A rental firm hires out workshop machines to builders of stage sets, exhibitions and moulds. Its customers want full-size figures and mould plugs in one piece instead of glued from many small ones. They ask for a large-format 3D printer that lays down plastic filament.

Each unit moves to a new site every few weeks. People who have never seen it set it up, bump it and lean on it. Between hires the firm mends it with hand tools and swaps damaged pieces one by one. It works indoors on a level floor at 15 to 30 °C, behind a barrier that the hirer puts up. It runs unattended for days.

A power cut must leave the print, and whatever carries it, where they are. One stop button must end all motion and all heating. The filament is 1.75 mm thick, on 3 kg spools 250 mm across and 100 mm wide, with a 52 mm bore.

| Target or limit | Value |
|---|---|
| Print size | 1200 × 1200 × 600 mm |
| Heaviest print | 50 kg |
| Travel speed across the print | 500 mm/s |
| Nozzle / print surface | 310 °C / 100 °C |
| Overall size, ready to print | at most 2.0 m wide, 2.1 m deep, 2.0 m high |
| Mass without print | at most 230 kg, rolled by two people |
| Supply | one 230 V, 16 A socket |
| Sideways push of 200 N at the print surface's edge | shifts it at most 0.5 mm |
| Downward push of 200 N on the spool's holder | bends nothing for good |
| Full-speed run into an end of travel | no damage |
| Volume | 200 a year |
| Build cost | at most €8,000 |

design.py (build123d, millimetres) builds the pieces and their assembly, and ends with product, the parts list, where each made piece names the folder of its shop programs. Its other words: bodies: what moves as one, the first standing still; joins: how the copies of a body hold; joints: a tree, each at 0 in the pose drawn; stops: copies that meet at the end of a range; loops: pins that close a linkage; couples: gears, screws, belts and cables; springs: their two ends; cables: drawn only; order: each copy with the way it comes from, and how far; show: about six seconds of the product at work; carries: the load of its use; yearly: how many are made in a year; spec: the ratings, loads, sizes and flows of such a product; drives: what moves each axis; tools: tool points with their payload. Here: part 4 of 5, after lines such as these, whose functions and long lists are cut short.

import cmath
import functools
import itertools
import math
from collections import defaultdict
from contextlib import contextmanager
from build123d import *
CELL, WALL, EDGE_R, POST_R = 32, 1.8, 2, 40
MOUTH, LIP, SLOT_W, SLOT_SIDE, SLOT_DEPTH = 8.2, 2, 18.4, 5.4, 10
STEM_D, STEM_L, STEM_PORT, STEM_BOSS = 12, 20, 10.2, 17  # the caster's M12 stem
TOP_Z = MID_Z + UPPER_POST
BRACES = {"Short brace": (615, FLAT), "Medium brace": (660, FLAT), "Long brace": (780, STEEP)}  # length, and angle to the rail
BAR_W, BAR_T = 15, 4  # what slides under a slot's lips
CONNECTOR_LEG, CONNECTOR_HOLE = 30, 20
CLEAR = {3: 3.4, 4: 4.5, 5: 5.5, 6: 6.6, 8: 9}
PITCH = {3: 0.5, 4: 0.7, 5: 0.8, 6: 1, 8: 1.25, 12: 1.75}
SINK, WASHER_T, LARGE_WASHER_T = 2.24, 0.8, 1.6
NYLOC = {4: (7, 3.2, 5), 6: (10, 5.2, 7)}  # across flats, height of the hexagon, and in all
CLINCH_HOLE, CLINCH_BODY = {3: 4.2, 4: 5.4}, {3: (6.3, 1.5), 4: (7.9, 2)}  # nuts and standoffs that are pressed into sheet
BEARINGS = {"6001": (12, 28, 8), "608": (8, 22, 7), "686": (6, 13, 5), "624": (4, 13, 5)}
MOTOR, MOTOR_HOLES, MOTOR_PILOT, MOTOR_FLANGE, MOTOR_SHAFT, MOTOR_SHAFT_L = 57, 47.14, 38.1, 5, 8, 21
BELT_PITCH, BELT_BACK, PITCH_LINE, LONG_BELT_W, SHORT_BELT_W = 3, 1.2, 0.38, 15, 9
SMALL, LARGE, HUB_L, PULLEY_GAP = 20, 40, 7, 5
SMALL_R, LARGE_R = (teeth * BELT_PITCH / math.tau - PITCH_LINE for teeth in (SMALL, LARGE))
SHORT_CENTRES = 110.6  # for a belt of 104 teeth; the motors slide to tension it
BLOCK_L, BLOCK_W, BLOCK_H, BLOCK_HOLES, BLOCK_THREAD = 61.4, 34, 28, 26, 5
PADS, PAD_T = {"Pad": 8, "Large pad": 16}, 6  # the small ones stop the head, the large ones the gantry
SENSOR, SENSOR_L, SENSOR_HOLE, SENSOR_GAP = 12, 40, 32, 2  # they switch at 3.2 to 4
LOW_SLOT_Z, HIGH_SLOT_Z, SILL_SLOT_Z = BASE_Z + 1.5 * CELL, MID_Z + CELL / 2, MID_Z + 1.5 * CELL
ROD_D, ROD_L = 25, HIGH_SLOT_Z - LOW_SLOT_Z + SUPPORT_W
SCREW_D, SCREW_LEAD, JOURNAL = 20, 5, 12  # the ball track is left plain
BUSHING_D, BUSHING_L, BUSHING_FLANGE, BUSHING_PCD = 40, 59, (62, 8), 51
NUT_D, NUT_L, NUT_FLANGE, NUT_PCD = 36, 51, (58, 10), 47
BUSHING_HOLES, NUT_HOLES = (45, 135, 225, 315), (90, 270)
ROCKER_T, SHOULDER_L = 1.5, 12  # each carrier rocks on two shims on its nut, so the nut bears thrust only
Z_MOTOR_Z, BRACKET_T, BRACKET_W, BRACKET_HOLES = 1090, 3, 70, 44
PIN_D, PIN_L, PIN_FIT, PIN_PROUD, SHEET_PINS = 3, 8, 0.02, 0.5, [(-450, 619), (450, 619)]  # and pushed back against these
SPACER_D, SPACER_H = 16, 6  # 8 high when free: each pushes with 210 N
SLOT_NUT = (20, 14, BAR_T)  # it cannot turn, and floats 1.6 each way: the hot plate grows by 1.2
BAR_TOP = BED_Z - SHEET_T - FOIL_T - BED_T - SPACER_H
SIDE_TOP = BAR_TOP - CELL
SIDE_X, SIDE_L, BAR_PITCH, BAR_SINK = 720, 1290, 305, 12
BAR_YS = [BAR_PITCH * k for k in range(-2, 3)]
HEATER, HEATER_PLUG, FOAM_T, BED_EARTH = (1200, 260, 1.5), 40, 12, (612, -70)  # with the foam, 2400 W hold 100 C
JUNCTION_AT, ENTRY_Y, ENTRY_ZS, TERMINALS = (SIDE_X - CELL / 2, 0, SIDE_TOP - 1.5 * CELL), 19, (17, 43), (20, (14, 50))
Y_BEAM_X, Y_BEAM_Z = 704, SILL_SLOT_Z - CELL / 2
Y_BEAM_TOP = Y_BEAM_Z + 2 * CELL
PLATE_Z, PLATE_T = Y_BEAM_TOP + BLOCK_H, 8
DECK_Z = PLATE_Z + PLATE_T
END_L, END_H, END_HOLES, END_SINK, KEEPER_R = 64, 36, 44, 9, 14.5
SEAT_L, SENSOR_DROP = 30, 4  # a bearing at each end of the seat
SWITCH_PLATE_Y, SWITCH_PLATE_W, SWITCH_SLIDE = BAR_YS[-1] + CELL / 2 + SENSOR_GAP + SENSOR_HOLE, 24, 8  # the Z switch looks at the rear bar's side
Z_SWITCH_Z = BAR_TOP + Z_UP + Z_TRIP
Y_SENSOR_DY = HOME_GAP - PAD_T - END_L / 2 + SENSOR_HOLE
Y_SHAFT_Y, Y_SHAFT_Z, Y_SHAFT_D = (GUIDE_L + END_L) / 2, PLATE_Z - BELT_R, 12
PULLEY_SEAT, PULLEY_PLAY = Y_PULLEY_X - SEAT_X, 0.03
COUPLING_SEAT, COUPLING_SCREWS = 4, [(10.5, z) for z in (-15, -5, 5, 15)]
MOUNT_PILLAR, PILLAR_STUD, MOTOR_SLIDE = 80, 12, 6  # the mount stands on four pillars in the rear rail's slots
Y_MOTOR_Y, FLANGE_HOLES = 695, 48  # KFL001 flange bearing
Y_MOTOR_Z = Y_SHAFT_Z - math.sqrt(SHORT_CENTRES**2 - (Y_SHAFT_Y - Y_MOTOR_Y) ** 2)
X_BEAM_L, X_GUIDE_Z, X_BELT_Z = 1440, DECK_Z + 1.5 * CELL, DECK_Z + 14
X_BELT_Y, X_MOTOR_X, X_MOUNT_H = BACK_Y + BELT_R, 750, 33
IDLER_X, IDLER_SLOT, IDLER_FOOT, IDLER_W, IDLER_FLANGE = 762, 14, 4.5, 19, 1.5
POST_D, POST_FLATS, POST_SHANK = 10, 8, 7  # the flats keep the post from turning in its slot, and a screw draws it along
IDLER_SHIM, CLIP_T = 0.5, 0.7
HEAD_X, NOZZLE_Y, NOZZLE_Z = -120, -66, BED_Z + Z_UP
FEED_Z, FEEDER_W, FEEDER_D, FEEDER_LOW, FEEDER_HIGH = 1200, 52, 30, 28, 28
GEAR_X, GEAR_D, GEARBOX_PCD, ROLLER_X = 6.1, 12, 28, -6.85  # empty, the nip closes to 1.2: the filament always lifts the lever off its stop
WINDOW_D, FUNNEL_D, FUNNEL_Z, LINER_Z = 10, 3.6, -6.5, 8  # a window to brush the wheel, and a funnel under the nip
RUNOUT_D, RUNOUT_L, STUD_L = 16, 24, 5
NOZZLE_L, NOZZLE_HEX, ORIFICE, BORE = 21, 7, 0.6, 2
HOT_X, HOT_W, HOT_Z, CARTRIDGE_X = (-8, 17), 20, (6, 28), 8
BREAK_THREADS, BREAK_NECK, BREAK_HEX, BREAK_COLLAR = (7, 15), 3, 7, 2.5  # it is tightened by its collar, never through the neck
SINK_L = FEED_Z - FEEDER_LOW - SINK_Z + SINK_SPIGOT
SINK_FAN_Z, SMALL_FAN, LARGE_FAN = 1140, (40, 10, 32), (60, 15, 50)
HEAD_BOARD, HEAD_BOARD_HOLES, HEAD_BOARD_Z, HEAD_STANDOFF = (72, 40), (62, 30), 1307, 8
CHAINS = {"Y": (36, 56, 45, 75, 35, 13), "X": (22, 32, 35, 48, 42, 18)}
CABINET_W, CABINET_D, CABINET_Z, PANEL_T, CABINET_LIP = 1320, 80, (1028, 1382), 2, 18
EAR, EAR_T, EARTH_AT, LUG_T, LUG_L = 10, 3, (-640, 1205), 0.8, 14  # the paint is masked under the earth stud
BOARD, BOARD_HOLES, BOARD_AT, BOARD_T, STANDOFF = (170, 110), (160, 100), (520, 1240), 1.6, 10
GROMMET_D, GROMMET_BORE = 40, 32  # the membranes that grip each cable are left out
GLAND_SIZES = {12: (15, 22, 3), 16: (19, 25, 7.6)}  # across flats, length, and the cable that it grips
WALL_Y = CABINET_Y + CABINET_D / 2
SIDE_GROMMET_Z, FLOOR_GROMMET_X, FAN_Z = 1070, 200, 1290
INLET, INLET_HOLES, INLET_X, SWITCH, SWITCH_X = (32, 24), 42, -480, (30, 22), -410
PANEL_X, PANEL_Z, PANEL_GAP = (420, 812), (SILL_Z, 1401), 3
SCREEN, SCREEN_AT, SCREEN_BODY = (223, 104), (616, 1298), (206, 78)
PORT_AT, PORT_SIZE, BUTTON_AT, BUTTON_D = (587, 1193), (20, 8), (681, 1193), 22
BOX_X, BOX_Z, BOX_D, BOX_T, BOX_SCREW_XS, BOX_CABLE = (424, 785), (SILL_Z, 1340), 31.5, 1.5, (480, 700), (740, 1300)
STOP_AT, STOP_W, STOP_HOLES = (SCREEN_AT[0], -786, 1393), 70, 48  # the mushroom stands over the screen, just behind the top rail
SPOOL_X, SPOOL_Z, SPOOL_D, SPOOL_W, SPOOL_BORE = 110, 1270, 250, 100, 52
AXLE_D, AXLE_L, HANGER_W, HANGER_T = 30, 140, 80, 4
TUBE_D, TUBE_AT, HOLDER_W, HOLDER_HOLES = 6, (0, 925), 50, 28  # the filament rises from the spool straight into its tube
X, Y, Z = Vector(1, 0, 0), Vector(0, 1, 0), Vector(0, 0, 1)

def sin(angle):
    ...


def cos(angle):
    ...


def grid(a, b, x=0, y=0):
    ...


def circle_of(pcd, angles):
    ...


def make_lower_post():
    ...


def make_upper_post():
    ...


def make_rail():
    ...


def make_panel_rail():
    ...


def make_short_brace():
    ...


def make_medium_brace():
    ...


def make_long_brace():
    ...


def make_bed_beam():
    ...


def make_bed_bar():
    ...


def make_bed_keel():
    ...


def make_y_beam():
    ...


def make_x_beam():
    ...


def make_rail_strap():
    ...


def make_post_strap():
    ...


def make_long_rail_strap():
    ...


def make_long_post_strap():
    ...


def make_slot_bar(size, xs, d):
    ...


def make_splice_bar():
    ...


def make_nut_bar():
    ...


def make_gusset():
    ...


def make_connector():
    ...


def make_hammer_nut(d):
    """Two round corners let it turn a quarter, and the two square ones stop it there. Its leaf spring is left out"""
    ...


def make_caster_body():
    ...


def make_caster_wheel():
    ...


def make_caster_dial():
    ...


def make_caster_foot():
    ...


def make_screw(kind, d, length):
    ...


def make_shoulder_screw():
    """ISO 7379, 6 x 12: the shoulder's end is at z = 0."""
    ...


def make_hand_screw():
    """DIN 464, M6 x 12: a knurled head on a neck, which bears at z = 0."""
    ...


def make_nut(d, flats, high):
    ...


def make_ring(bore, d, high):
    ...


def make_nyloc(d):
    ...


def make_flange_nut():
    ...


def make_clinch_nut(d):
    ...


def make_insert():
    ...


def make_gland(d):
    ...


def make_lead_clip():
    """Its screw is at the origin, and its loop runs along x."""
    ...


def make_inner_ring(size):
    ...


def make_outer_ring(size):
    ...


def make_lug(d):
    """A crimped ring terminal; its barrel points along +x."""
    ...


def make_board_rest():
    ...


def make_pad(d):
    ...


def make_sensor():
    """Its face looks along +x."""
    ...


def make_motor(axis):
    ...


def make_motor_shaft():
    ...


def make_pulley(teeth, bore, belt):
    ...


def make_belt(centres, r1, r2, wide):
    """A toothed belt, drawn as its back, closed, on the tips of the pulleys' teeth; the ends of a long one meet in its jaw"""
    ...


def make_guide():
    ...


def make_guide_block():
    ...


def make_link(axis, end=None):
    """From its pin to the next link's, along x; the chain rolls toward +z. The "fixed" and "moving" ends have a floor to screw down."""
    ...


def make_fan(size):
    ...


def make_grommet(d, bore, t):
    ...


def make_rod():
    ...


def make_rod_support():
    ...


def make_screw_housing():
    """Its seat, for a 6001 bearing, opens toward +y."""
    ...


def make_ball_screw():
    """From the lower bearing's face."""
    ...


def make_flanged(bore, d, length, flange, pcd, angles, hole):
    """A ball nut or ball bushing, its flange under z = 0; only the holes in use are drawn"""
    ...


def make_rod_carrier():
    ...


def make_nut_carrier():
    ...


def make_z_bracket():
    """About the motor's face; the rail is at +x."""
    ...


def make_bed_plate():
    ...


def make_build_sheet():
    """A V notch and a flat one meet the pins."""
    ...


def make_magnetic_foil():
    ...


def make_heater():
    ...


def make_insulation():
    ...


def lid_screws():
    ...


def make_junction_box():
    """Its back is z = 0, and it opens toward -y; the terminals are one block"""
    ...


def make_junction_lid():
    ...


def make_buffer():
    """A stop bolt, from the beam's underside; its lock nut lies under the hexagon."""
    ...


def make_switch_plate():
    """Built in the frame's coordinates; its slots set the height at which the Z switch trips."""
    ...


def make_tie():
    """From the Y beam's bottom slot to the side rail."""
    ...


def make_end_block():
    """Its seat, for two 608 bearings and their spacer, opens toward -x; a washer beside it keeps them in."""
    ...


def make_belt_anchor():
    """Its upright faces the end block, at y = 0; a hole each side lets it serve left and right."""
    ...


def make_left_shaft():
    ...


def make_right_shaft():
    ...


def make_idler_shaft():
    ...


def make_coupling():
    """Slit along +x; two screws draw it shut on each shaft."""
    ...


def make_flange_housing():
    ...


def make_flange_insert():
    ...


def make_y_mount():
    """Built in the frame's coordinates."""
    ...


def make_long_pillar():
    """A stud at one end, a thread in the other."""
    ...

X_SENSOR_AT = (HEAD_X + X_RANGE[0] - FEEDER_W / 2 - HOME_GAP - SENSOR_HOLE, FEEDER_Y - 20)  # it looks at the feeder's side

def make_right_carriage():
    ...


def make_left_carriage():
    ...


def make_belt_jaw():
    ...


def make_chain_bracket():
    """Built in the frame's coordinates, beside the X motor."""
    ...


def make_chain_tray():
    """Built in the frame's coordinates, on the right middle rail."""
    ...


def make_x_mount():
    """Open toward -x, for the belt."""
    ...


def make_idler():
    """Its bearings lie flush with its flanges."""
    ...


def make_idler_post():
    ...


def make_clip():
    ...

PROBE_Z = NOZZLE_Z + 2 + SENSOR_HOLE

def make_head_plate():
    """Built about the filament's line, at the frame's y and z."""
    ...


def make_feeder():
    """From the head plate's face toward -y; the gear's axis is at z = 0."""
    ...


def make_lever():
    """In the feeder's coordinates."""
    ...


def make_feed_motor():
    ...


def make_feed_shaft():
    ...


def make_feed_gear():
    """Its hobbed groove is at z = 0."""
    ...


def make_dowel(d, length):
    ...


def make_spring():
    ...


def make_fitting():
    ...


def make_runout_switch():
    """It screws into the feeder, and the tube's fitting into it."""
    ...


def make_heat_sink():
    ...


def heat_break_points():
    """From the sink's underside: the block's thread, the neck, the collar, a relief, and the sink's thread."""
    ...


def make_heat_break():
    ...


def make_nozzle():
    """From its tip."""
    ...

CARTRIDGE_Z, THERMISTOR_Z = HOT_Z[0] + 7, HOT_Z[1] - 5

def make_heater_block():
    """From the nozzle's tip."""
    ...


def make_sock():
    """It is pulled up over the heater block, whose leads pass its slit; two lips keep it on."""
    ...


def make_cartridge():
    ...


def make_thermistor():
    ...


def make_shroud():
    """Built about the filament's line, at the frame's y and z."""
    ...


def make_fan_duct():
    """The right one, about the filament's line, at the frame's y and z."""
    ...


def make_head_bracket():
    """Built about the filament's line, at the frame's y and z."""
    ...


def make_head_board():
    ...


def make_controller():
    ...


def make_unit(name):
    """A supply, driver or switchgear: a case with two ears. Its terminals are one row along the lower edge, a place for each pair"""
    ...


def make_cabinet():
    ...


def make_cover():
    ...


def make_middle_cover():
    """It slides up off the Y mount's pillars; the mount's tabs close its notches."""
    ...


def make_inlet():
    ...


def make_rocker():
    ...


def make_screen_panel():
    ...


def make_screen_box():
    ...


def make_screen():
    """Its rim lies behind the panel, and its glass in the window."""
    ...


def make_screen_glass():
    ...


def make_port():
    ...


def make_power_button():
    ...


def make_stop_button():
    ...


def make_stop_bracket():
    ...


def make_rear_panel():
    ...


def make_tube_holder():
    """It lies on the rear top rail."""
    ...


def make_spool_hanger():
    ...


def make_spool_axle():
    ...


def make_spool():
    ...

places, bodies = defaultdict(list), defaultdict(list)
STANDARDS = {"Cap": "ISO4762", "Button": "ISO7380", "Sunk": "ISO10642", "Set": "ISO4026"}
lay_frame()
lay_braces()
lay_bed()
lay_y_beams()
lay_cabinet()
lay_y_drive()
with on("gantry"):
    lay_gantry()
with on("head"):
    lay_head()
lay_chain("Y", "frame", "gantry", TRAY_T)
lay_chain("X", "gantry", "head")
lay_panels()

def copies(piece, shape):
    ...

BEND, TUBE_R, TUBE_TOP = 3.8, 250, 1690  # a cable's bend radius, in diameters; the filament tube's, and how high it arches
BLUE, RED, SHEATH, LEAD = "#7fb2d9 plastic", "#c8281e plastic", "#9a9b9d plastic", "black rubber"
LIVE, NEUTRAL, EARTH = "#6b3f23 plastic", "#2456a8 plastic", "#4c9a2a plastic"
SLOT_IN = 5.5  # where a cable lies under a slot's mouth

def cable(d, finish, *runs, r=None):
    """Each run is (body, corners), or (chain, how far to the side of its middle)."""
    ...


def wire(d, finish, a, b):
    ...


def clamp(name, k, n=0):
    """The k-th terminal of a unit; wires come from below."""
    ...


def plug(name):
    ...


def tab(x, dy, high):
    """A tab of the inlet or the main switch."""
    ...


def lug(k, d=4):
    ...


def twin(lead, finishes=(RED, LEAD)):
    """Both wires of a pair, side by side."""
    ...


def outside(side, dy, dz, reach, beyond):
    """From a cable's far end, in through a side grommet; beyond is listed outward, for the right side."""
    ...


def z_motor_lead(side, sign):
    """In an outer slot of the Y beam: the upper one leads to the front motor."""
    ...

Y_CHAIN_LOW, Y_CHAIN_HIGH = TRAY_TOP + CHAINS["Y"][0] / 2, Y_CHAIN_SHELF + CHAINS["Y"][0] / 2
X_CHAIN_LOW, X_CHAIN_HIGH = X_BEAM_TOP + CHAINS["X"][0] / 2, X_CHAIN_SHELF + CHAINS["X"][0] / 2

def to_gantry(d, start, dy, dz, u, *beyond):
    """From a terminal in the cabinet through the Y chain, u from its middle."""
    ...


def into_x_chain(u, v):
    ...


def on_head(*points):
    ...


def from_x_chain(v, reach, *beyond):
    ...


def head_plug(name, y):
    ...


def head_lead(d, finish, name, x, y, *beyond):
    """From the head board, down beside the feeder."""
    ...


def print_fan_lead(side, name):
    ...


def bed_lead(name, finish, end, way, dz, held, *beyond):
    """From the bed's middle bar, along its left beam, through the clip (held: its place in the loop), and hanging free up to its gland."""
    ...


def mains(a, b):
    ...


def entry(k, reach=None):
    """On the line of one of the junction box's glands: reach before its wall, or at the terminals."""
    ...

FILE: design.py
def pad_lead(y, k):
    """Sheathed, from under a pad's moulded plug to a gland; the outer pads' lie in the beam's slot."""
    x, slot, (u, v, z) = (HEATER[0] - HEATER_PLUG) / 2, (JUNCTION_AT[0] + SLOT_IN, SIDE_TOP - CELL / 2), entry(k)
    if abs(y) > BAR_PITCH:
        way = [(x, y, slot[1]), (slot[0], y, slot[1]), (slot[0], math.copysign(290, y), slot[1]), (slot[0] - 25, math.copysign(230, y), slot[1]), entry(k, 70)]
    else:
        way = [(x, y, z), (x, v, z) if k == 4 else (u, y, z)]
    return cable(GLAND_SIZES[16][2], SHEATH, ("bed", [(x, y, BAR_TOP + SPACER_H - 9), *way, entry(k)]))


def filament_tube():
    """Stiff nylon 6 x 4 and 2 m long: it arches free over the frame. The guide that must keep it under 2.0 m with the head at the rear is still missing."""
    start, end = Vector(*TUBE_AT, TOP_Z + HANGER_T + 4), Vector(HEAD_X, NOZZLE_Y, FEED_Z + FEEDER_HIGH + RUNOUT_L + 4)
    rise = lambda p, angle: [p, (p.X, p.Y, TUBE_TOP), (p.X + (TUBE_R + 20) * cos(angle), p.Y + (TUBE_R + 20) * sin(angle), TUBE_TOP)]
    return cable(TUBE_D, "white plastic", ("frame", rise(start, 200)), ("head", rise(end, 150)[::-1]), r=TUBE_R)


PAD_YS = [y + BAR_PITCH / 2 for y in BAR_YS[:-1]]
DRIVERS = {"Y": ("Servo driver", 0), "X": ("Servo driver", 1), "Z4": ("Stepper driver", 0), "Z3": ("Stepper driver", 1), "Z1": ("Stepper driver", 2), "Z2": ("Stepper driver", 3), "Feed": ("Stepper driver", 4)}
LOOP = ("Z4", "Z3", "Y", "X", "Feed", "Z2", "Z1")  # how 48 V goes from driver to driver
X_MOTOR_BACK, Y_MOTOR_LOW, Y_SENSOR_Z = X_BELT_Y + MOTOR / 2, Y_MOTOR_Z - MOTOR / 2, Y_BEAM_TOP + END_H - SENSOR_DROP
INNER_SLOT_X, UPPER_SLOT_Z, Z_SWITCH_X = Y_BEAM_X - CELL / 2 + SLOT_IN, SILL_SLOT_Z + CELL, Y_BEAM_X + CELL / 2 + BRACKET_T + SENSOR / 2
HOT_Y, RUNOUT_Z = NOZZLE_Y - CARTRIDGE_X, FEED_Z + FEEDER_HIGH + RUNOUT_L / 2


def driver(axis, k):
    return clamp(DRIVERS[axis][0], k, DRIVERS[axis][1])


def y_motor_lead(x, dy):
    """From the motor, up through the cabinet's floor."""
    floor, y = CABINET_Z[0], WALL_Y + dy
    return [(x, Y_MOTOR_Y, Y_MOTOR_LOW), (x, Y_MOTOR_Y, floor - 14), (FLOOR_GROMMET_X, y, floor - 22), (FLOOR_GROMMET_X, y, floor + 25), (FLOOR_GROMMET_X, floor + 70 + dy)]


# Rails
#   230 V 16 A (14 A in use, on 1.5 mm2): inlet, main switch, breaker with 30 mA residual-current trip. It feeds the logic supply, and through the contactor the motor supply and the bed relay.
#   48 V 10 A: motor supply, looped through the seven drivers.
#   24 V 8 A: logic supply, to the controller (fuse 7.5 A), which makes 5 V 2 A for screen and driver inputs, and 3.3 V.
#   Earth: inlet to the cabinet's stud, on to the terminal strip, and from there to both supplies and the studs of the frame and the bed's middle bar, and on to the bed plate.
# Loads and inputs
#   X motor 3 A and its encoder: servo driver 2 (7 A), two blue cables through the Y chain.
#   Y motor 4 A and its encoder: servo driver 1 (7 A), two cables through the cabinet's floor.
#   Z motors 2 A, four: stepper drivers 1 to 4 (4.2 A), six cores each in the Y beams' slots. Two cores are the brake's,
#     24 V 0.17 A, which come with the driver's signal cable from the controller's brake output.
#   Feed motor 1.5 A: stepper driver 5, a blue cable through both chains.
#   Cartridge 3.3 A, print fans, sink fan, probe, runout switch, and the nozzle sensor on a pair of its own: the controller's head plug,
#     the ten-core trunk through both chains, the head board.
#     The cartridge's switched core goes by the contactor's fourth pole, which the controller drops if a heater runs away.
#   Bed pads 10.5 A: bed relay (25 A), the red lead, the junction box, a sheathed lead of 2 x 1.5 mm2 to each pad; the relay's input and the pads' thermistor: the controller.
#   Home switches of X and Y, limit switch of Z (the probe finds its zero), cabinet fan, screen with power button: their plugs on the controller. The USB port hangs on the screen.
#   Stop button: in series with the contactor's coil and the brakes. It drops motors and all heaters, and the brakes close.
# Plugs (JST): on each board two are alike only where their pins are
#   Controller: stop button VH 2, contactor XA 2, bed relay PH 3, bed thermistor PH 2, fan XH 2, switches XH 3, drivers XH 4, Z drivers with brakes XH 6, screen XH 5.
#   Head board: cartridge VH 2, sink fan XA 2, runout switch PH 3, nozzle sensor PH 2, print fans XH 2, probe XH 3.
cables = [
    *(wire(3, finish, tab(INLET_X + dx, 4, 19), tab(SWITCH_X + dx, 6, 18)) for finish, dx in ((LIVE, -6.5), (NEUTRAL, 6.5))),
    *(wire(3, finish, tab(SWITCH_X + dx, -4, 18), clamp("Breaker", k)) for finish, dx, k in ((LIVE, -6.5, 0), (NEUTRAL, 6.5, 1))),
    wire(3, EARTH, tab(INLET_X, -4, 19), lug(1)),
    wire(3, EARTH, lug(2), clamp("Terminal strip", 0)),
    *mains(clamp("Breaker", 2), clamp("Terminal strip", 6)),
    *mains(clamp("Terminal strip", 7), clamp("Logic supply", 0)),
    *mains(clamp("Terminal strip", 5), clamp("Contactor", 0)),
    *mains(clamp("Contactor", 1), clamp("Motor supply", 0)),
    wire(3, EARTH, clamp("Terminal strip", 2), outside(-1, 0, -9, 70, [(CABINET_W / 2 + 70, *lug(2, 6)[0][1:]), (-lug(2, 6)[0][0], *lug(2, 6)[0][1:])])),
    wire(3, EARTH, clamp("Terminal strip", 3), clamp("Motor supply", 1)),
    wire(3, EARTH, clamp("Terminal strip", 4), clamp("Logic supply", 1)),
    wire(4, RED, plug("Head"), clamp("Contactor", 4)),
    wire(3, LIVE, clamp("Contactor", 2), clamp("Bed relay", 0)),
    wire(3, LIVE, clamp("Bed relay", 1), clamp("Terminal strip", 9)),
    wire(4, RED, clamp("Logic supply", 18), plug("Supply")),
    wire(4, RED, clamp("Motor supply", 19), driver(LOOP[0], 0)),
    *(wire(4, RED, driver(a, 1), driver(b, 0)) for a, b in zip(LOOP, LOOP[1:])),
    *(wire(3, SHEATH, plug(axis), driver(axis, 8)) for axis in DRIVERS),
    wire(2, SHEATH, plug("Contactor"), clamp("Contactor", 3)),
    wire(2, SHEATH, clamp("Bed relay", 4), plug("Relay")),
    *twin(wire(1.2, LEAD, plug("Fan"), [(CABINET_W / 2 - 10, WALL_Y - 2, FAN_Z - 30), (CABINET_W / 2 - 10, WALL_Y - 2, FAN_Z - 45), (CABINET_W / 2 - 10, FAN_Z - 65)])),
    *(wire(5, SHEATH, driver(f"Z{2 - side + (side * sign > 0)}", 4), z_motor_lead(side, sign)) for side in (1, -1) for sign in (-1, 1)),
    wire(5, LEAD, driver("Y", 4), y_motor_lead(70, 5)),
    wire(4, LEAD, driver("Y", 6), y_motor_lead(92, -5)),
    wire(3, SHEATH, plug("Y home"), outside(1, 11, 6, 18, [(678, WALL_Y + 11, Y_SENSOR_Z), (682, 745, Y_SENSOR_Z), (682, Y_SHAFT_Y + Y_SENSOR_DY + 8, Y_SENSOR_Z)])),
    wire(3, SHEATH, plug("Z limit"), outside(1, -13, 3, 69, [(Z_SWITCH_X, 700, Z_SWITCH_Z), (Z_SWITCH_X, SWITCH_PLATE_Y + SENSOR_L - SENSOR_HOLE, Z_SWITCH_Z)])),
    wire(3, SHEATH, plug("Stop"), outside(1, 6, 13, 12, [(672, 700, 1083), (672, 660, UPPER_SLOT_Z), (INNER_SLOT_X, 620, UPPER_SLOT_Z), (INNER_SLOT_X, -720, UPPER_SLOT_Z), (660, STOP_AT[1], UPPER_SLOT_Z), (660, STOP_AT[1], 1270), (*STOP_AT[:2], 1335), (*STOP_AT[:2], STOP_AT[2] - 26)])),
    wire(5, SHEATH, plug("Screen"), outside(1, -11, -5, 22, [(682, 715, 1070), (680, 670, SILL_SLOT_Z), (INNER_SLOT_X, 620, SILL_SLOT_Z), (INNER_SLOT_X, -720, SILL_SLOT_Z), (676, -770, SILL_SLOT_Z), (676, -770, 1240), (BOX_CABLE[0], -790, BOX_CABLE[1]), (BOX_CABLE[0], -842, BOX_CABLE[1]), (SCREEN_AT[0] + SCREEN_BODY[0] / 2 - 0.5, -842, BOX_CABLE[1])])),
    cable(3, LEAD, ("frame", [(PORT_AT[0], -840, PORT_AT[1] + PORT_SIZE[1] / 2), (PORT_AT[0], -840, SCREEN_AT[1] - SCREEN_BODY[1] / 2 + 0.5)])),
    cable(3, LEAD, ("frame", [(BUTTON_AT[0], -832, BUTTON_AT[1] + 9), (BUTTON_AT[0], -832, 1220), (BUTTON_AT[0], -842, 1245), (BUTTON_AT[0], -842, SCREEN_AT[1] - SCREEN_BODY[1] / 2 + 0.5)])),
    cable(5, BLUE, *to_gantry(5, driver("X", 4), -3, -3, -18, (X_MOTOR_X + 10, 36, Y_CHAIN_HIGH), (X_MOTOR_X + 10, X_MOTOR_BACK, Y_CHAIN_HIGH))),
    cable(4, BLUE, *to_gantry(4, driver("X", 6), -3, -10, -11, (X_MOTOR_X - 2, 39.5, Y_CHAIN_HIGH + 12), (X_MOTOR_X - 2, X_MOTOR_BACK, Y_CHAIN_HIGH + 12))),
    cable(3, BLUE, *to_gantry(3, plug("X home"), 11, -4, 19, (740, 54, 1255), (700, 30, X_GUIDE_Z), (660, CELL / 2 - SLOT_IN, X_GUIDE_Z), (-738, CELL / 2 - SLOT_IN, X_GUIDE_Z), (-738, X_SENSOR_AT[1], X_GUIDE_Z), (-738, X_SENSOR_AT[1], DECK_Z + 6), (X_SENSOR_AT[0] - 8, X_SENSOR_AT[1], DECK_Z + 6))),
    cable(7, BLUE, *to_gantry(7, plug("Head"), 4, -1, -3, *into_x_chain(-3, -5)), *from_x_chain(-5, 55, (55, -108, X_CHAIN_HIGH), *head_plug("Trunk", -108)[::-1])),
    cable(4, BLUE, *to_gantry(4, driver("Feed", 4), 4, -10, 5, *into_x_chain(5, 4)), *from_x_chain(4, 62, (62, -128, X_CHAIN_HIGH), (GEAR_X, -128, 1270), (GEAR_X, -128, FEED_Z + 21))),
    *head_lead(1.8, RED, "Heater", 32, -90, (25, -88, 1165), (22, -82, 1125), (20, HOT_Y, NOZZLE_Z + CARTRIDGE_Z), (HOT_W / 2, HOT_Y, NOZZLE_Z + CARTRIDGE_Z)),
    *head_lead(1, SHEATH, "Sensor", 31, -84, (27.5, -83, 1170), (25, HOT_Y, 1140), (25, HOT_Y, NOZZLE_Z + THERMISTOR_Z), (HOT_W / 2 + 5, HOT_Y, NOZZLE_Z + THERMISTOR_Z)),
    *twin(cable(1.2, SHEATH, ("head", on_head(*head_plug("Runout", -78), (18, -78, 1290), (18, NOZZLE_Y, 1255), (18, NOZZLE_Y, RUNOUT_Z), (RUNOUT_D / 2, NOZZLE_Y, RUNOUT_Z)))), (SHEATH, LEAD)),
    *head_lead(1.2, RED, "Sink fan", -22, -88, (-10, -89.5, 1174), (-10, -89.5, SINK_FAN_Z + SMALL_FAN[0] / 2)),
    *head_lead(3, SHEATH, "Probe", -34, -84, (-36, -62, 1170), (-38, -38, 1162), (-20, -38, 1150), (-20, -38, PROBE_Z + 8)),
    *print_fan_lead(-1, "Left fan"),
    *print_fan_lead(1, "Right fan"),
    bed_lead("Power", RED, clamp("Terminal strip", 8), 1, 0, (0, 1.8), entry(3), entry(3, 115), (672, 178, BAR_TOP + 5), (630, 40, BAR_TOP - CELL / 2)),
    bed_lead("Sensor", SHEATH, plug("Bed sensor"), -1, -1.8, (1.6, -3.4), (HEATER[0] / 2, PAD_YS[1], BAR_TOP - 1), (614, PAD_YS[1], BAR_TOP - 1), (614, -50, BAR_TOP - 20)),
    bed_lead("Earth", EARTH, clamp("Terminal strip", 1), -1, 1.8, (-1.6, -3.4), *lug(0, 6)[:2]),
    cable(3, EARTH, ("bed", [*lug(1, 6)[:2], (*lug(0)[1][:2], lug(1, 6)[1][2]), *lug(0)[1::-1]])),
    *(pad_lead(y, k) for y, k in zip(PAD_YS, (0, 1, 4, 2))),
    cable(1.75, "white plastic", ("frame", [(*TUBE_AT, SPOOL_Z - (SPOOL_BORE - AXLE_D) / 2), (*TUBE_AT, TOP_Z + HANGER_T + 4)])),
    filament_tube(),
]


if __name__ == "__main__":
    assembly = Compound(children=[
        *copies("Lower post", make_lower_post()),  # Lower post
        *copies("Rail", make_rail()),  # Rail
        *copies("Connector", make_connector()),  # Connector
        *copies("Caster body", make_caster_body()),  # Caster body
        *copies("Caster dial", make_caster_dial()),  # Caster dial
        *copies("Caster foot", make_caster_foot()),  # Caster foot
        *copies("Caster wheel", make_caster_wheel()),  # Caster wheel
        *copies("Splice bar", make_splice_bar()),  # Splice bar
        *copies("Upper post", make_upper_post()),  # Upper post
        *copies("Panel rail", make_panel_rail()),  # Panel rail
        *copies("Gusset", make_gusset()),  # Gusset
        *copies("Short brace", make_short_brace()),  # Short brace
        *copies("Rail strap", make_rail_strap()),  # Rail strap
        *copies("Post strap", make_post_strap()),  # Post strap
        *copies("Medium brace", make_medium_brace()),  # Medium brace
        *copies("Long brace", make_long_brace()),  # Long brace
        *copies("Long rail strap", make_long_rail_strap()),  # Long rail strap
        *copies("Long post strap", make_long_post_strap()),  # Long post strap
        *copies("Hand screw", make_hand_screw()),  # Hand screw
        *copies("Rod", make_rod()),  # Rod
        *copies("Bushing", make_flanged(ROD_D, BUSHING_D, BUSHING_L, BUSHING_FLANGE, BUSHING_PCD, BUSHING_HOLES, CLEAR[5])),  # Bushing
        *copies("Rod carrier", make_rod_carrier()),  # Rod carrier
        *copies("Buffer ring", make_ring(ROD_D - 0.6, 38, 8)),  # Buffer ring
        *copies("Rod support", make_rod_support()),  # Rod support
        *copies("Ball screw", make_ball_screw()),  # Ball screw
        *copies("Ball nut", make_flanged(SCREW_D, NUT_D, NUT_L, NUT_FLANGE, NUT_PCD, NUT_HOLES, CLEAR[6])),  # Ball nut
        *copies("Nut carrier", make_nut_carrier()),  # Nut carrier
        *copies("Rocker shim", make_ring(6.2, 10, ROCKER_T)),  # Rocker shim
        *copies("Shoulder screw", make_shoulder_screw()),  # Shoulder screw
        *copies("Screw housing", make_screw_housing()),  # Screw housing
        *copies("Bearing 6001 outer", make_outer_ring("6001")),  # Bearing 6001 outer
        *copies("Bearing 6001 inner", make_inner_ring("6001")),  # Bearing 6001 inner
        *copies("Large pulley", make_pulley(LARGE, JOURNAL, SHORT_BELT_W)),  # Large pulley
        *copies("Z motor", make_motor("Z")),  # Z motor
        *copies("Z motor shaft", make_motor_shaft()),  # Z motor shaft
        *copies("Small pulley", make_pulley(SMALL, MOTOR_SHAFT, SHORT_BELT_W)),  # Small pulley
        *copies("Z bracket", make_z_bracket()),  # Z bracket
        *copies("Lock nut M4", make_nyloc(4)),  # Lock nut M4
        *copies("Short belt", make_belt(SHORT_CENTRES, SMALL_R, LARGE_R, SHORT_BELT_W)),  # Short belt
        *copies("Bed beam", make_bed_beam()),  # Bed beam
        *copies("Bed bar", make_bed_bar()),  # Bed bar
        *copies("Bed keel", make_bed_keel()),  # Bed keel
        *copies("Slot nut", make_slot_bar(SLOT_NUT, [0], 5)),  # Slot nut
        *copies("Junction box", make_junction_box()),  # Junction box
        *copies("Junction lid", make_junction_lid()),  # Junction lid
        *copies("Lead clip", make_lead_clip()),  # Lead clip
        *copies("Bed spacer", make_ring(5, SPACER_D, SPACER_H)),  # Bed spacer
        *copies("Bed plate", make_bed_plate()),  # Bed plate
        *copies("Sheet pin", make_dowel(PIN_D, PIN_L)),  # Sheet pin
        *copies("Heater", make_heater()),  # Heater
        *copies("Insulation", make_insulation()),  # Insulation
        *copies("Lock washer M4", make_ring(4.3, 8, LUG_T)),  # Lock washer M4
        *copies("Earth lug M4", make_lug(4)),  # Earth lug M4
        *copies("Magnetic foil", make_magnetic_foil()),  # Magnetic foil
        *copies("Build sheet", make_build_sheet()),  # Build sheet
        *copies("Y beam", make_y_beam()),  # Y beam
        *copies("Nut bar", make_nut_bar()),  # Nut bar
        *copies("Guide", make_guide()),  # Guide
        *copies("Guide block", make_guide_block()),  # Guide block
        *copies("Tie", make_tie()),  # Tie
        *copies("Buffer", make_buffer()),  # Buffer
        *copies("Switch plate", make_switch_plate()),  # Switch plate
        *copies("Sensor", make_sensor()),  # Sensor
        *copies("Cabinet", make_cabinet()),  # Cabinet
        *copies("Clinch nut M4", make_clinch_nut(4)),  # Clinch nut M4
        *copies("Clinch nut M3", make_clinch_nut(3)),  # Clinch nut M3
        *copies("Gland M16", make_gland(16)),  # Gland M16
        *copies("Gland nut M16", make_nut(16, 22, 5)),  # Gland nut M16
        *copies("Gland M12", make_gland(12)),  # Gland M12
        *copies("Gland nut M12", make_nut(12, 17, 5)),  # Gland nut M12
        *copies("Cabinet fan", make_fan(LARGE_FAN)),  # Cabinet fan
        *copies("Breaker", make_unit("Breaker")),  # Breaker
        *copies("Contactor", make_unit("Contactor")),  # Contactor
        *copies("Terminal strip", make_unit("Terminal strip")),  # Terminal strip
        *copies("Bed relay", make_unit("Bed relay")),  # Bed relay
        *copies("Motor supply", make_unit("Motor supply")),  # Motor supply
        *copies("Logic supply", make_unit("Logic supply")),  # Logic supply
        *copies("Servo driver", make_unit("Servo driver")),  # Servo driver
        *copies("Stepper driver", make_unit("Stepper driver")),  # Stepper driver
        *copies("Board rest", make_board_rest()),  # Board rest
        *copies("Standoff 10", make_ring(3, CLINCH_HOLE[3], STANDOFF)),  # Standoff 10
        *copies("Controller", make_controller()),  # Controller
        *copies("Washer M4", make_ring(4.3, 9, WASHER_T)),  # Washer M4
        *copies("Washer M6", make_ring(6.4, 12, LARGE_WASHER_T)),  # Washer M6
        *copies("Long pillar", make_long_pillar()),  # Long pillar
        *copies("Inlet", make_inlet()),  # Inlet
        *copies("Main switch", make_rocker()),  # Main switch
        *copies("Large grommet", make_grommet(GROMMET_D, GROMMET_BORE, PANEL_T)),  # Large grommet
        *copies("Lock washer M6", make_ring(6.4, 11, LUG_T)),  # Lock washer M6
        *copies("Earth lug M6", make_lug(6)),  # Earth lug M6
        *copies("Middle cover", make_middle_cover()),  # Middle cover
        *copies("Cover", make_cover()),  # Cover
        *copies("Y mount", make_y_mount()),  # Y mount
        *copies("Y motor", make_motor("Y")),  # Y motor
        *copies("Y motor shaft", make_motor_shaft()),  # Y motor shaft
        *copies("Flange housing", make_flange_housing()),  # Flange housing
        *copies("Flange insert", make_flange_insert()),  # Flange insert
        *copies("Lock nut M6", make_nyloc(6)),  # Lock nut M6
        *copies("Left shaft", make_left_shaft()),  # Left shaft
        *copies("Coupling", make_coupling()),  # Coupling
        *copies("Right shaft", make_right_shaft()),  # Right shaft
        *copies("End block", make_end_block()),  # End block
        *copies("Bearing 608 outer", make_outer_ring("608")),  # Bearing 608 outer
        *copies("Bearing 608 inner", make_inner_ring("608")),  # Bearing 608 inner
        *copies("Inner sleeve", make_ring(8.1, 12, SEAT_L - 2 * BEARINGS["608"][2])),  # Inner sleeve
        *copies("Outer sleeve", make_ring(18, 21.9, SEAT_L - 2 * BEARINGS["608"][2])),  # Outer sleeve
        *copies("Pad", make_pad(PADS["Pad"])),  # Pad
        *copies("Large pad", make_pad(PADS["Large pad"])),  # Large pad
        *copies("Shim 8", make_ring(8.1, 12, PULLEY_SEAT - SEAT_L)),  # Shim 8
        *copies("Wide pulley", make_pulley(SMALL, MOTOR_SHAFT, LONG_BELT_W)),  # Wide pulley
        *copies("Idler shaft", make_idler_shaft()),  # Idler shaft
        *copies("Belt anchor", make_belt_anchor()),  # Belt anchor
        *copies("Y belt", make_belt(2 * Y_SHAFT_Y, SMALL_R, SMALL_R, LONG_BELT_W)),  # Y belt
        *copies("Right carriage", make_right_carriage()),  # Right carriage
        *copies("Belt jaw", make_belt_jaw()),  # Belt jaw
        *copies("Left carriage", make_left_carriage()),  # Left carriage
        *copies("X beam", make_x_beam()),  # X beam
        *copies("X mount", make_x_mount()),  # X mount
        *copies("X motor", make_motor("X")),  # X motor
        *copies("X motor shaft", make_motor_shaft()),  # X motor shaft
        *copies("Idler post", make_idler_post()),  # Idler post
        *copies("Idler", make_idler()),  # Idler
        *copies("Bearing 686 outer", make_outer_ring("686")),  # Bearing 686 outer
        *copies("Bearing 686 inner", make_inner_ring("686")),  # Bearing 686 inner
        *copies("Idler sleeve", make_ring(6.1, 8, IDLER_W - 2 * BEARINGS["686"][2])),  # Idler sleeve
        *copies("Shim 6", make_ring(6.1, 8, IDLER_SHIM)),  # Shim 6
        *copies("Clip", make_clip()),  # Clip
        *copies("Flange nut", make_flange_nut()),  # Flange nut
        *copies("X belt", make_belt(X_MOTOR_X + IDLER_X, SMALL_R, SMALL_R, LONG_BELT_W)),  # X belt
        *copies("Chain bracket", make_chain_bracket()),  # Chain bracket
        *copies("Head plate", make_head_plate()),  # Head plate
        *copies("Feeder", make_feeder()),  # Feeder
        *copies("Feed motor", make_feed_motor()),  # Feed motor
        *copies("Feed shaft", make_feed_shaft()),  # Feed shaft
        *copies("Feed gear", make_feed_gear()),  # Feed gear
        *copies("Dowel", make_dowel(4, 20)),  # Dowel
        *copies("Lever", make_lever()),  # Lever
        *copies("Shim 4", make_ring(4.1, 6.8, 1)),  # Shim 4
        *copies("Bearing 624 outer", make_outer_ring("624")),  # Bearing 624 outer
        *copies("Bearing 624 inner", make_inner_ring("624")),  # Bearing 624 inner
        *copies("Fitting", make_fitting()),  # Fitting
        *copies("Heat sink", make_heat_sink()),  # Heat sink
        *copies("Heat break", make_heat_break()),  # Heat break
        *copies("Liner", make_ring(BORE, 4, SINK_L - BREAK_THREADS[1])),  # Liner
        *copies("Short liner", make_ring(BORE, 4, FEEDER_HIGH - STUD_L - LINER_Z)),  # Short liner
        *copies("Heater block", make_heater_block()),  # Heater block
        *copies("Nozzle", make_nozzle()),  # Nozzle
        *copies("Cartridge", make_cartridge()),  # Cartridge
        *copies("Thermistor", make_thermistor()),  # Thermistor
        *copies("Sock", make_sock()),  # Sock
        *copies("Shroud", make_shroud()),  # Shroud
        *copies("Fan", make_fan(SMALL_FAN)),  # Fan
        *copies("Fan duct", make_fan_duct()),  # Fan duct
        *copies("Insert", make_insert()),  # Insert
        *copies("Spring", make_spring()),  # Spring
        *copies("Head bracket", make_head_bracket()),  # Head bracket
        *copies("Standoff 8", make_ring(3, CLINCH_HOLE[3], HEAD_STANDOFF)),  # Standoff 8
        *copies("Head board", make_head_board()),  # Head board
        *copies("Chain tray", make_chain_tray()),  # Chain tray
        *copies("Y chain foot", make_link("Y", "fixed")),  # Y chain foot
        *copies("Y chain link", make_link("Y")),  # Y chain link
        *copies("Y chain head", make_link("Y", "moving")),  # Y chain head
        *copies("X chain foot", make_link("X", "fixed")),  # X chain foot
        *copies("X chain link", make_link("X")),  # X chain link
        *copies("X chain head", make_link("X", "moving")),  # X chain head
        *copies("Screen box", make_screen_box()),  # Screen box
        *copies("Pillar", make_nut(4, 7, BOX_D - BOX_T)),  # Pillar
        *copies("Small grommet", make_grommet(20, 15, BOX_T)),  # Small grommet
        *copies("Panel spacer", make_ring(4.3, 8, PANEL_GAP)),  # Panel spacer
        *copies("Screen panel", make_screen_panel()),  # Screen panel
        *copies("Screen", make_screen()),  # Screen
        *copies("Screen glass", make_screen_glass()),  # Screen glass
        *copies("USB port", make_port()),  # USB port
        *copies("Power button", make_power_button()),  # Power button
        *copies("Button nut", make_nut(BUTTON_D, 26, 3)),  # Button nut
        *copies("Rear panel", make_rear_panel()),  # Rear panel
        *copies("Tube holder", make_tube_holder()),  # Tube holder
        *copies("Stop bracket", make_stop_bracket()),  # Stop bracket
        *copies("Stop button", make_stop_button()),  # Stop button
        *copies("Runout switch", make_runout_switch()),  # Runout switch
        *copies("Spool hanger", make_spool_hanger()),  # Spool hanger
        *copies("Spool axle", make_spool_axle()),  # Spool axle
        *copies("Spool", make_spool()),  # Spool
        *copies("Button screw M3x8", make_screw("Button", 3, 8)),  # Button screw M3x8
        *copies("Button screw M4x10", make_screw("Button", 4, 10)),  # Button screw M4x10
        *copies("Button screw M4x12", make_screw("Button", 4, 12)),  # Button screw M4x12
        *copies("Button screw M4x20", make_screw("Button", 4, 20)),  # Button screw M4x20
        *copies("Button screw M4x6", make_screw("Button", 4, 6)),  # Button screw M4x6
        *copies("Button screw M4x8", make_screw("Button", 4, 8)),  # Button screw M4x8
        *copies("Button screw M5x16", make_screw("Button", 5, 16)),  # Button screw M5x16
        *copies("Button screw M6x10", make_screw("Button", 6, 10)),  # Button screw M6x10
        *copies("Button screw M6x12", make_screw("Button", 6, 12)),  # Button screw M6x12
        *copies("Button screw M6x16", make_screw("Button", 6, 16)),  # Button screw M6x16
        *copies("Button screw M8x20", make_screw("Button", 8, 20)),  # Button screw M8x20
        *copies("Cap screw M3x12", make_screw("Cap", 3, 12)),  # Cap screw M3x12
        *copies("Cap screw M3x14", make_screw("Cap", 3, 14)),  # Cap screw M3x14
        *copies("Cap screw M3x16", make_screw("Cap", 3, 16)),  # Cap screw M3x16
        *copies("Cap screw M3x20", make_screw("Cap", 3, 20)),  # Cap screw M3x20
        *copies("Cap screw M3x30", make_screw("Cap", 3, 30)),  # Cap screw M3x30
        *copies("Cap screw M3x35", make_screw("Cap", 3, 35)),  # Cap screw M3x35
        *copies("Cap screw M3x6", make_screw("Cap", 3, 6)),  # Cap screw M3x6
        *copies("Cap screw M4x10", make_screw("Cap", 4, 10)),  # Cap screw M4x10
        *copies("Cap screw M4x12", make_screw("Cap", 4, 12)),  # Cap screw M4x12
        *copies("Cap screw M4x16", make_screw("Cap", 4, 16)),  # Cap screw M4x16
        *copies("Cap screw M4x25", make_screw("Cap", 4, 25)),  # Cap screw M4x25
        *copies("Cap screw M4x45", make_screw("Cap", 4, 45)),  # Cap screw M4x45
        *copies("Cap screw M6x20", make_screw("Cap", 6, 20)),  # Cap screw M6x20
        *copies("Cap screw M6x30", make_screw("Cap", 6, 30)),  # Cap screw M6x30
        *copies("Cap screw M6x35", make_screw("Cap", 6, 35)),  # Cap screw M6x35
        *copies("Hammer nut M3", make_hammer_nut(3)),  # Hammer nut M3
        *copies("Hammer nut M4", make_hammer_nut(4)),  # Hammer nut M4
        *copies("Hammer nut M6", make_hammer_nut(6)),  # Hammer nut M6
        *copies("Set screw M3x3", make_screw("Set", 3, 3)),  # Set screw M3x3
        *copies("Set screw M3x4", make_screw("Set", 3, 4)),  # Set screw M3x4
        *copies("Set screw M3x5", make_screw("Set", 3, 5)),  # Set screw M3x5
        *copies("Set screw M4x4", make_screw("Set", 4, 4)),  # Set screw M4x4
        *copies("Set screw M4x8", make_screw("Set", 4, 8)),  # Set screw M4x8
        *copies("Set screw M6x8", make_screw("Set", 6, 8)),  # Set screw M6x8
        *copies("Sunk screw M3x12", make_screw("Sunk", 3, 12)),  # Sunk screw M3x12
        *copies("Sunk screw M4x12", make_screw("Sunk", 4, 12)),  # Sunk screw M4x12
        *copies("Sunk screw M5x20", make_screw("Sunk", 5, 20)),  # Sunk screw M5x20
    ])


# ---------------------------------------------------------------- product

PALE, GREY, BLACK, ZINC = "#e9e9ea paint", "#b9b9b4 paint", "black paint", "zinc steel"
EXTRUDED, MACHINED, FOLDED = "aluminium 6063-T6", "aluminium 6061-T6", "aluminium 5052-H32"


def made(material, finish, *names):
    return {name: {"folder": name.lower().replace(" ", "_"), "material": material, "finish": finish} for name in names}


def bought(what, material, finish, grams=None, *threads, **more):
    return {"bought": what, "material": material, "finish": finish, **({"grams": grams} if grams else {}), **({"threads": list(threads)} if threads else {}), **more}


def thread(d, start, end, male=False, pitch=None):
    return {"male": male, "d": d, "pitch": pitch or PITCH[d], "from": list(start), "to": list(end)}

def set_screws(hub, bore):
    return [thread(4, way * hub / 2 + Z * HUB_L / 2, way * bore / 2 + Z * HUB_L / 2) for way in (X, Y)]


CASTER = "levelling caster, wheel 50, height 84, stem M12, 250 kg"
BALL_SCREW = "ball screw SFU2005 with nut, ends machined"
PROFILE_RAIL = "profile rail HGR15 x 1360 with ball blocks HGH15CA"
FLANGE_BEARING = "flange bearing unit KFL001 with set screw"
FEED_MOTOR = "stepper NEMA 17, 48 V 1.5 A 0.3 N m, with planetary gearbox 3.7:1"
JUNCTION_BOX = "junction box 120 x 60 x 51, IP54, with terminals 400 V 25 A"
TOUCH_SCREEN = "touch screen 8.8 inch, serial, 5 V 3 W"
MOTORS = {
    "X": ("closed-loop stepper NEMA 23, 48 V 3 A 1.2 N m, encoder 1000 lines", 800),
    "Y": ("closed-loop stepper NEMA 23, 48 V 4 A 2 N m, encoder 1000 lines", 1150),
    "Z": ("stepper NEMA 23, 48 V 2 A 0.6 N m, with spring-applied brake 24 V 4 W 1 N m", 750),
}

pieces = {
    **made(EXTRUDED, "aluminium", "Lower post", "Upper post", "Rail", "Panel rail", *BRACES, "Bed beam", "Bed bar", "Bed keel", "Y beam"),
    **made(EXTRUDED, BLACK, "X beam"),
    **made("mild steel S235", ZINC, "Rail strap", "Post strap", "Long rail strap", "Long post strap", "Splice bar", "Nut bar", "Z bracket", "Tie", "Switch plate", "Belt anchor", "Spool hanger", "Tube holder"),
    **made("mild steel S235", BLACK, "Y mount", "Chain bracket", "Head bracket"),
    **made("mild steel S235", "#e6b800 paint", "Stop bracket"),
    **made("hardened shaft steel", "chrome", "Rod", "Left shaft", "Right shaft"),
    **made("stainless steel 303", "stainless steel", "Idler shaft", "Idler post", "Heat break"),
    **made(MACHINED, "aluminium", "Screw housing", "Rod carrier", "Nut carrier", "Right carriage", "Left carriage", "Idler", "Belt jaw", "Head plate", "Lever", "Heat sink", "Spool axle"),
    **made("copper", "nickel", "Heater block"),
    **made(MACHINED, BLACK, "End block", "X mount", "Feeder"),
    **made(MACHINED, "#5e1710 paint", "Bed plate"),
    **made(FOLDED, GREY, "Cabinet", "Cover", "Middle cover", "Rear panel"),
    **made(FOLDED, PALE, "Screen panel", "Screen box", "Shroud"),
    **made(FOLDED, "aluminium", "Chain tray"),
    **made("PA12", "black plastic", "Fan duct"),
    **made("brass C360", "brass", "Nozzle"),
    **made("stainless steel 304", "stainless steel", "Spring"),
    **made("FR4", "green", "Controller", "Head board"),
    **{name: {"bought": f"{STANDARDS[name.split()[0]]} {name.split()[-1]}"} for name in places if " screw M" in name},
    **{f"Bearing {size} {ring}": {"bought": f"BEARING {size}"} for size in BEARINGS for ring in ("inner", "outer")},
    **{f"Hammer nut M{d}": bought(f"serrated hammer nut M{d} with leaf spring, for slot 8", "steel", ZINC, 3, thread(d, (0, 0, -0.5), (0, 0, -LIP - BAR_T))) for d in (3, 4, 6)},
    **{f"{axis} motor": bought(what, "steel", BLACK, grams) for axis, (what, grams) in MOTORS.items()},
    **{f"{axis} motor shaft": bought(what, "steel", "steel") for axis, (what, _) in MOTORS.items()},
    "Slot nut": bought("self-locking slide-in nut M5 for slot 8, 20 x 14 x 4", "steel", ZINC, 8, thread(5, (0, 0, 0), (0, 0, -BAR_T))),
    "Shoulder screw": bought("shoulder screw ISO 7379 6 x 12, M5", "steel", "blackened steel", 6, thread(5, (0, 0, 0), (0, 0, -9.5), True)),
    "Hand screw": bought("knurled thumb screw DIN 464 M6 x 12", "steel", ZINC, 30, thread(6, (0, 0, 0), (0, 0, -12), True)),
    "Gusset": bought("die-cast corner gusset 64 x 64 for slot 8", "aluminium", "aluminium", 55),
    "Connector": bought("inside corner connector for slot 8", "steel", ZINC, 25, thread(6, (CONNECTOR_HOLE, 0, -LIP), (CONNECTOR_HOLE, 0, -LIP - BAR_T)), thread(6, (-LIP, 0, CONNECTOR_HOLE), (-LIP - BAR_T, 0, CONNECTOR_HOLE))),
    "Caster body": bought(CASTER, "aluminium", "white paint", 500, thread(STEM_D, (0, 0, 0), (0, 0, STEM_L), True)),
    "Caster dial": bought(CASTER, "PA6", "#b3202a plastic", 15),
    "Caster foot": bought(CASTER, "rubber", "black rubber", 15),
    "Caster wheel": bought(CASTER, "PA6", "black plastic", 50),
    "Rod support": bought("shaft support SK25", "aluminium", "aluminium", 130, thread(6, (-1, 0, 53), (-19, 0, 53))),
    "Bushing": bought("flanged linear ball bushing LMF25UU", "steel", "steel", 340),
    "Buffer ring": bought("polyurethane buffer ring 25 x 38 x 8", "rubber", "#d8d4c8 plastic", 6),
    "Buffer": bought("adjustable stop bolt M6 with urethane face 20, 90 Shore A", "steel", "blackened steel", 12, thread(6, (0, 0, 8), (0, 0, -8), True)),
    "Ball screw": bought(BALL_SCREW, "steel", "steel", 2100),
    "Ball nut": bought(BALL_SCREW, "steel", "steel", 330),
    "Small pulley": bought("timing pulley 3GT, 20 teeth, belt 9, bore 8", "aluminium", "aluminium", 10, *set_screws(16, 8)),
    "Wide pulley": bought("timing pulley 3GT, 20 teeth, belt 15, bore 8", "aluminium", "aluminium", 14, *set_screws(16, 8)),
    "Large pulley": bought("timing pulley 3GT, 40 teeth, belt 9, bore 12", "aluminium", "aluminium", 42, *set_screws(28, 12)),
    "Short belt": bought("timing belt 312-3GT-9", "rubber", "black rubber", 8),
    "Y belt": bought("open timing belt 3GT-15, cut to 969 teeth", "rubber", "black rubber", 105),
    "X belt": bought("open timing belt 3GT-15, cut to 1028 teeth", "rubber", "black rubber", 110),
    "Guide": bought(PROFILE_RAIL, "steel", "steel", 1950),
    "Guide block": bought(PROFILE_RAIL, "steel", "blackened steel", 180, *(thread(4, (x, y, BLOCK_H), (x, y, BLOCK_H - BLOCK_THREAD)) for x, y in grid(BLOCK_HOLES, BLOCK_HOLES))),
    "Flange housing": bought(FLANGE_BEARING, "zinc", ZINC, 50),
    "Flange insert": bought(FLANGE_BEARING, "steel", "steel", 18, thread(3, (9, 0, 13.5), (6, 0, 13.5))),
    "Coupling": bought("rigid clamp coupling 30 x 40, bore 12", "aluminium", "aluminium", 58, *(thread(4, (x, -0.5, z), (x, -9, z)) for x, z in COUPLING_SCREWS)),
    "Inner sleeve": bought("bearing spacer 8 x 12 x 16", "steel", "steel"),
    "Outer sleeve": bought("bearing spacer 18 x 22 x 16", "steel", "steel"),
    "Idler sleeve": bought("bearing spacer 6 x 8 x 9", "steel", "steel"),
    "Rocker shim": bought("shim ring 6 x 10 x 1.5", "steel", "steel"),
    "Shim 8": bought("shim ring 8 x 12 x 3", "steel", "steel"),
    "Shim 6": bought("shim ring 6 x 8 x 0.5", "steel", "steel"),
    "Shim 4": bought("shim ring 4 x 6.8 x 1", "steel", "steel"),
    **{name: bought(f"self-adhesive polyurethane bumper {d} x {PAD_T}, 90 Shore A", "rubber", "black rubber") for name, d in PADS.items()},
    "Board rest": bought("nylon board rest, push-in, 8 high", "PA6", "white plastic"),
    "Clip": {"bought": "DIN6799 5"},
    **{f"Washer M{d}": {"bought": f"ISO7089 M{d}"} for d in (4, 6)},
    "Panel spacer": bought("spacer 4.3 x 8 x 3", "aluminium", "aluminium"),
    "Insert": {"bought": "INSERT M3x4"},
    "Flange nut": bought("serrated flange nut DIN 6923 M6", "steel", ZINC, 3, thread(6, (0, 0, 0), (0, 0, 6))),
    **{f"Lock nut M{d}": {"bought": f"ISO10511 M{d}"} for d in NYLOC},
    **{f"Clinch nut M{d}": {"bought": f"CLINCH M{d}"} for d in CLINCH_HOLE},
    **{f"Standoff {high}": {"bought": f"STANDOFF M3x{high}"} for high in (HEAD_STANDOFF, STANDOFF)},
    **{f"Lock washer M{d}": bought(f"serrated lock washer DIN 6798 A, for M{d}", "steel", ZINC) for d in (4, 6)},
    **{f"Earth lug M{d}": bought(f"earth ring lug M{d}, crimped", "copper", "tin") for d in (4, 6)},
    **{f"Gland M{d}": bought(f"cable gland M{d}x1.5 with strain relief", "PA6", "grey plastic", None, thread(d, (0, 0, 0), (0, 0, -8), True, 1.5)) for d in GLAND_SIZES},
    **{f"Gland nut M{d}": bought(f"gland locknut M{d}x1.5", "PA6", "grey plastic", None, thread(d, (0, 0, 0), (0, 0, 5), False, 1.5)) for d in GLAND_SIZES},
    "Lead clip": bought("rubber-lined cable clamp (P-clip) 12", "steel", ZINC, 6),
    "Dowel": {"bought": "ISO2338 4x20"},
    "Sheet pin": {"bought": f"ISO2338 {PIN_D}x{PIN_L}"},
    "Junction box": bought(JUNCTION_BOX, "PC", "grey plastic", 150, *(thread(3, spot.position, (spot * Pos(0, 0, -8)).position) for spot in lid_screws())),
    "Junction lid": bought(JUNCTION_BOX, "PC", "grey plastic", 25),
    "Bed spacer": bought("silicone levelling spacer 16 x 8, squeezed to 6", "silicone", "#8a3a2a rubber", 1.6),
    "Heater": bought("self-adhesive silicone heating pad 230 V 600 W with thermistor, thermal fuse and moulded sheathed lead", "silicone", "#b5352a rubber", 650),
    "Insulation": bought("melamine foam insulation 12, with silicone adhesive, to 180 C", "foam", "grey plastic"),
    "Magnetic foil": bought("self-adhesive magnet foil 1250 x 1250 x 0.6, to 120 C", "rubber", "#5e1710 rubber", 3400),
    "Build sheet": bought("spring steel build sheet 1250 x 1250 x 0.4 with tabs and notches, PEI coated", "spring steel", "#b9a19f plastic", 4900),
    "Sensor": bought("inductive proximity switch 12 x 12 x 40, 24 V NPN, range 4 on all metals", "PA6", "black plastic", 15),
    **{f"{axis} chain {part}": bought(f"drag chain {size[0]} x {size[1]} R{size[3]} with end brackets and strain relief", "PA6", "black plastic") for axis, size in CHAINS.items() for part in ("foot", "link", "head")},
    "Feed motor": bought(FEED_MOTOR, "steel", BLACK, 390, *(thread(3, (x, y, 0), (x, y, -6)) for x, y in circle_of(GEARBOX_PCD, range(0, 360, 90)))),
    "Feed shaft": bought(FEED_MOTOR, "steel", "steel", 20),
    "Feed gear": bought("hobbed filament drive wheel 12, bore 8", "steel", "steel", 5, thread(3, (GEAR_D / 2, 0, 5), (4, 0, 5))),
    "Fitting": bought("push fitting for tube 6, M6", "brass", "brass", 10, thread(6, (0, 0, 0), (0, 0, -STUD_L), True)),
    **{name: bought("PTFE tube 4 x 2", "PTFE", "white plastic", grams) for name, grams in (("Liner", 1), ("Short liner", 0.3))},
    "Sock": bought("silicone sock for heater block 25 x 20 x 22, to 320 C", "silicone", "black rubber", 5),
    "Cartridge": bought("cartridge heater 6 x 20, 24 V 80 W", "steel", "stainless steel", 4),
    "Thermistor": bought("temperature sensor PT1000 in a stud M3", "brass", "brass", 1, thread(3, (0, 0, 0), (0, 0, -4), True)),
    "Fan": bought("fan 40 x 40 x 10, 24 V 2 W", "PBT-GF30", "black plastic", 15),
    "Cabinet fan": bought("fan 60 x 60 x 15, 24 V 3 W", "PBT-GF30", "black plastic", 40),
    "Breaker": bought("residual-current circuit breaker (RCBO) 2-pole 230 V 16 A 30 mA, screw mounted", "PA6", "white plastic", 200),
    "Contactor": bought("contactor 4-pole 230 V 20 A, coil 24 V", "PA6", "grey plastic", 260),
    "Terminal strip": bought("terminal strip 2 x 10-way 400 V 25 A, with bridges", "PA6", "black plastic", 80),
    "Bed relay": bought("solid-state relay 230 V 25 A, input 24 V", "PA6", "black plastic", 110),
    "Motor supply": bought("power supply 230 V to 48 V 500 W, enclosed", "aluminium", "aluminium", 900),
    "Logic supply": bought("power supply 230 V to 24 V 200 W, enclosed", "aluminium", "aluminium", 600),
    "Servo driver": bought("closed-loop stepper driver 48 V 7 A", "aluminium", BLACK, 280),
    "Stepper driver": bought("stepper driver 48 V 4.2 A", "aluminium", BLACK, 230),
    "Inlet": bought("appliance inlet IEC C20, 250 V 16 A", "PA6", "black plastic", 25),
    "Main switch": bought("rocker switch 2-pole 250 V 16 A, snap-in", "PA6", "black plastic", 14),
    "Large grommet": bought("membrane cable entry grommet with strain relief, for hole 40", "rubber", "black rubber", 5),
    "Small grommet": bought("rubber grommet for hole 20", "rubber", "black rubber", 2),
    "Pillar": bought("hexagon spacer M4 x 30", "brass", "brass", None, thread(4, (0, 0, 0), (0, 0, BOX_D - BOX_T))),
    "Long pillar": bought("hexagon spacer M6 x 80, male and female", "steel", ZINC, None, thread(6, (0, 0, 0), (0, 0, -PILLAR_STUD), True), thread(6, (0, 0, MOUNT_PILLAR), (0, 0, MOUNT_PILLAR - PILLAR_STUD))),
    "Screen": bought(TOUCH_SCREEN, "ABS", "black plastic", 260),
    "Screen glass": bought(TOUCH_SCREEN, "glass", "white plastic", 40),
    "USB port": bought("USB-A panel socket, clip-in", "ABS", "black plastic", 8),
    "Power button": bought("latching push button 22 mm, 24 V 3 A", "steel", "stainless steel", 35, thread(BUTTON_D, (0, 0, 0), (0, 0, -14), True, 1)),
    "Stop button": bought("emergency stop button 22 mm, 24 V 3 A", "PA6", "#c0281e plastic", 45, thread(BUTTON_D, (0, 0, 0), (0, 0, -14), True, 1)),
    "Button nut": bought("panel nut M22x1", "brass", ZINC, 5, thread(BUTTON_D, (0, 0, 0), (0, 0, 3), False, 1)),
    "Runout switch": bought("in-line filament runout switch 24 V, M6", "aluminium", BLACK, 12, thread(6, (0, 0, 0), (0, 0, -STUD_L), True), thread(6, (0, 0, RUNOUT_L), (0, 0, RUNOUT_L - STUD_L - 1))),
    "Spool": bought("spool of 1.75 mm filament, 3 kg", "PLA", "white plastic", 3400, prop=True),
}
pieces["Heat sink"]["threads"] = [thread(6, (0, 0, 0), (0, 0, BREAK_THREADS[1] + 1))]
pieces["Heat break"]["threads"] = [thread(6, (0, 0, 2), (0, 0, BREAK_THREADS[1]), True), thread(6, (0, 0, -BREAK_COLLAR - BREAK_NECK), (0, 0, heat_break_points()[0][1]), True)]
pieces["Heater block"]["threads"] = [thread(6, (0, 0, HOT_Z[0]), (0, 0, HOT_Z[1]))]
pieces["Idler post"]["threads"] = [thread(6, (0, 0, -POST_SHANK - 2), (0, 0, -2 * PLATE_T), True), thread(3, (-POST_D / 2, 0, -PLATE_T / 2), (POST_D / 2, 0, -PLATE_T / 2))]
pieces["Nozzle"]["threads"] = [thread(6, (0, 0, 7), (0, 0, NOZZLE_L), True)]
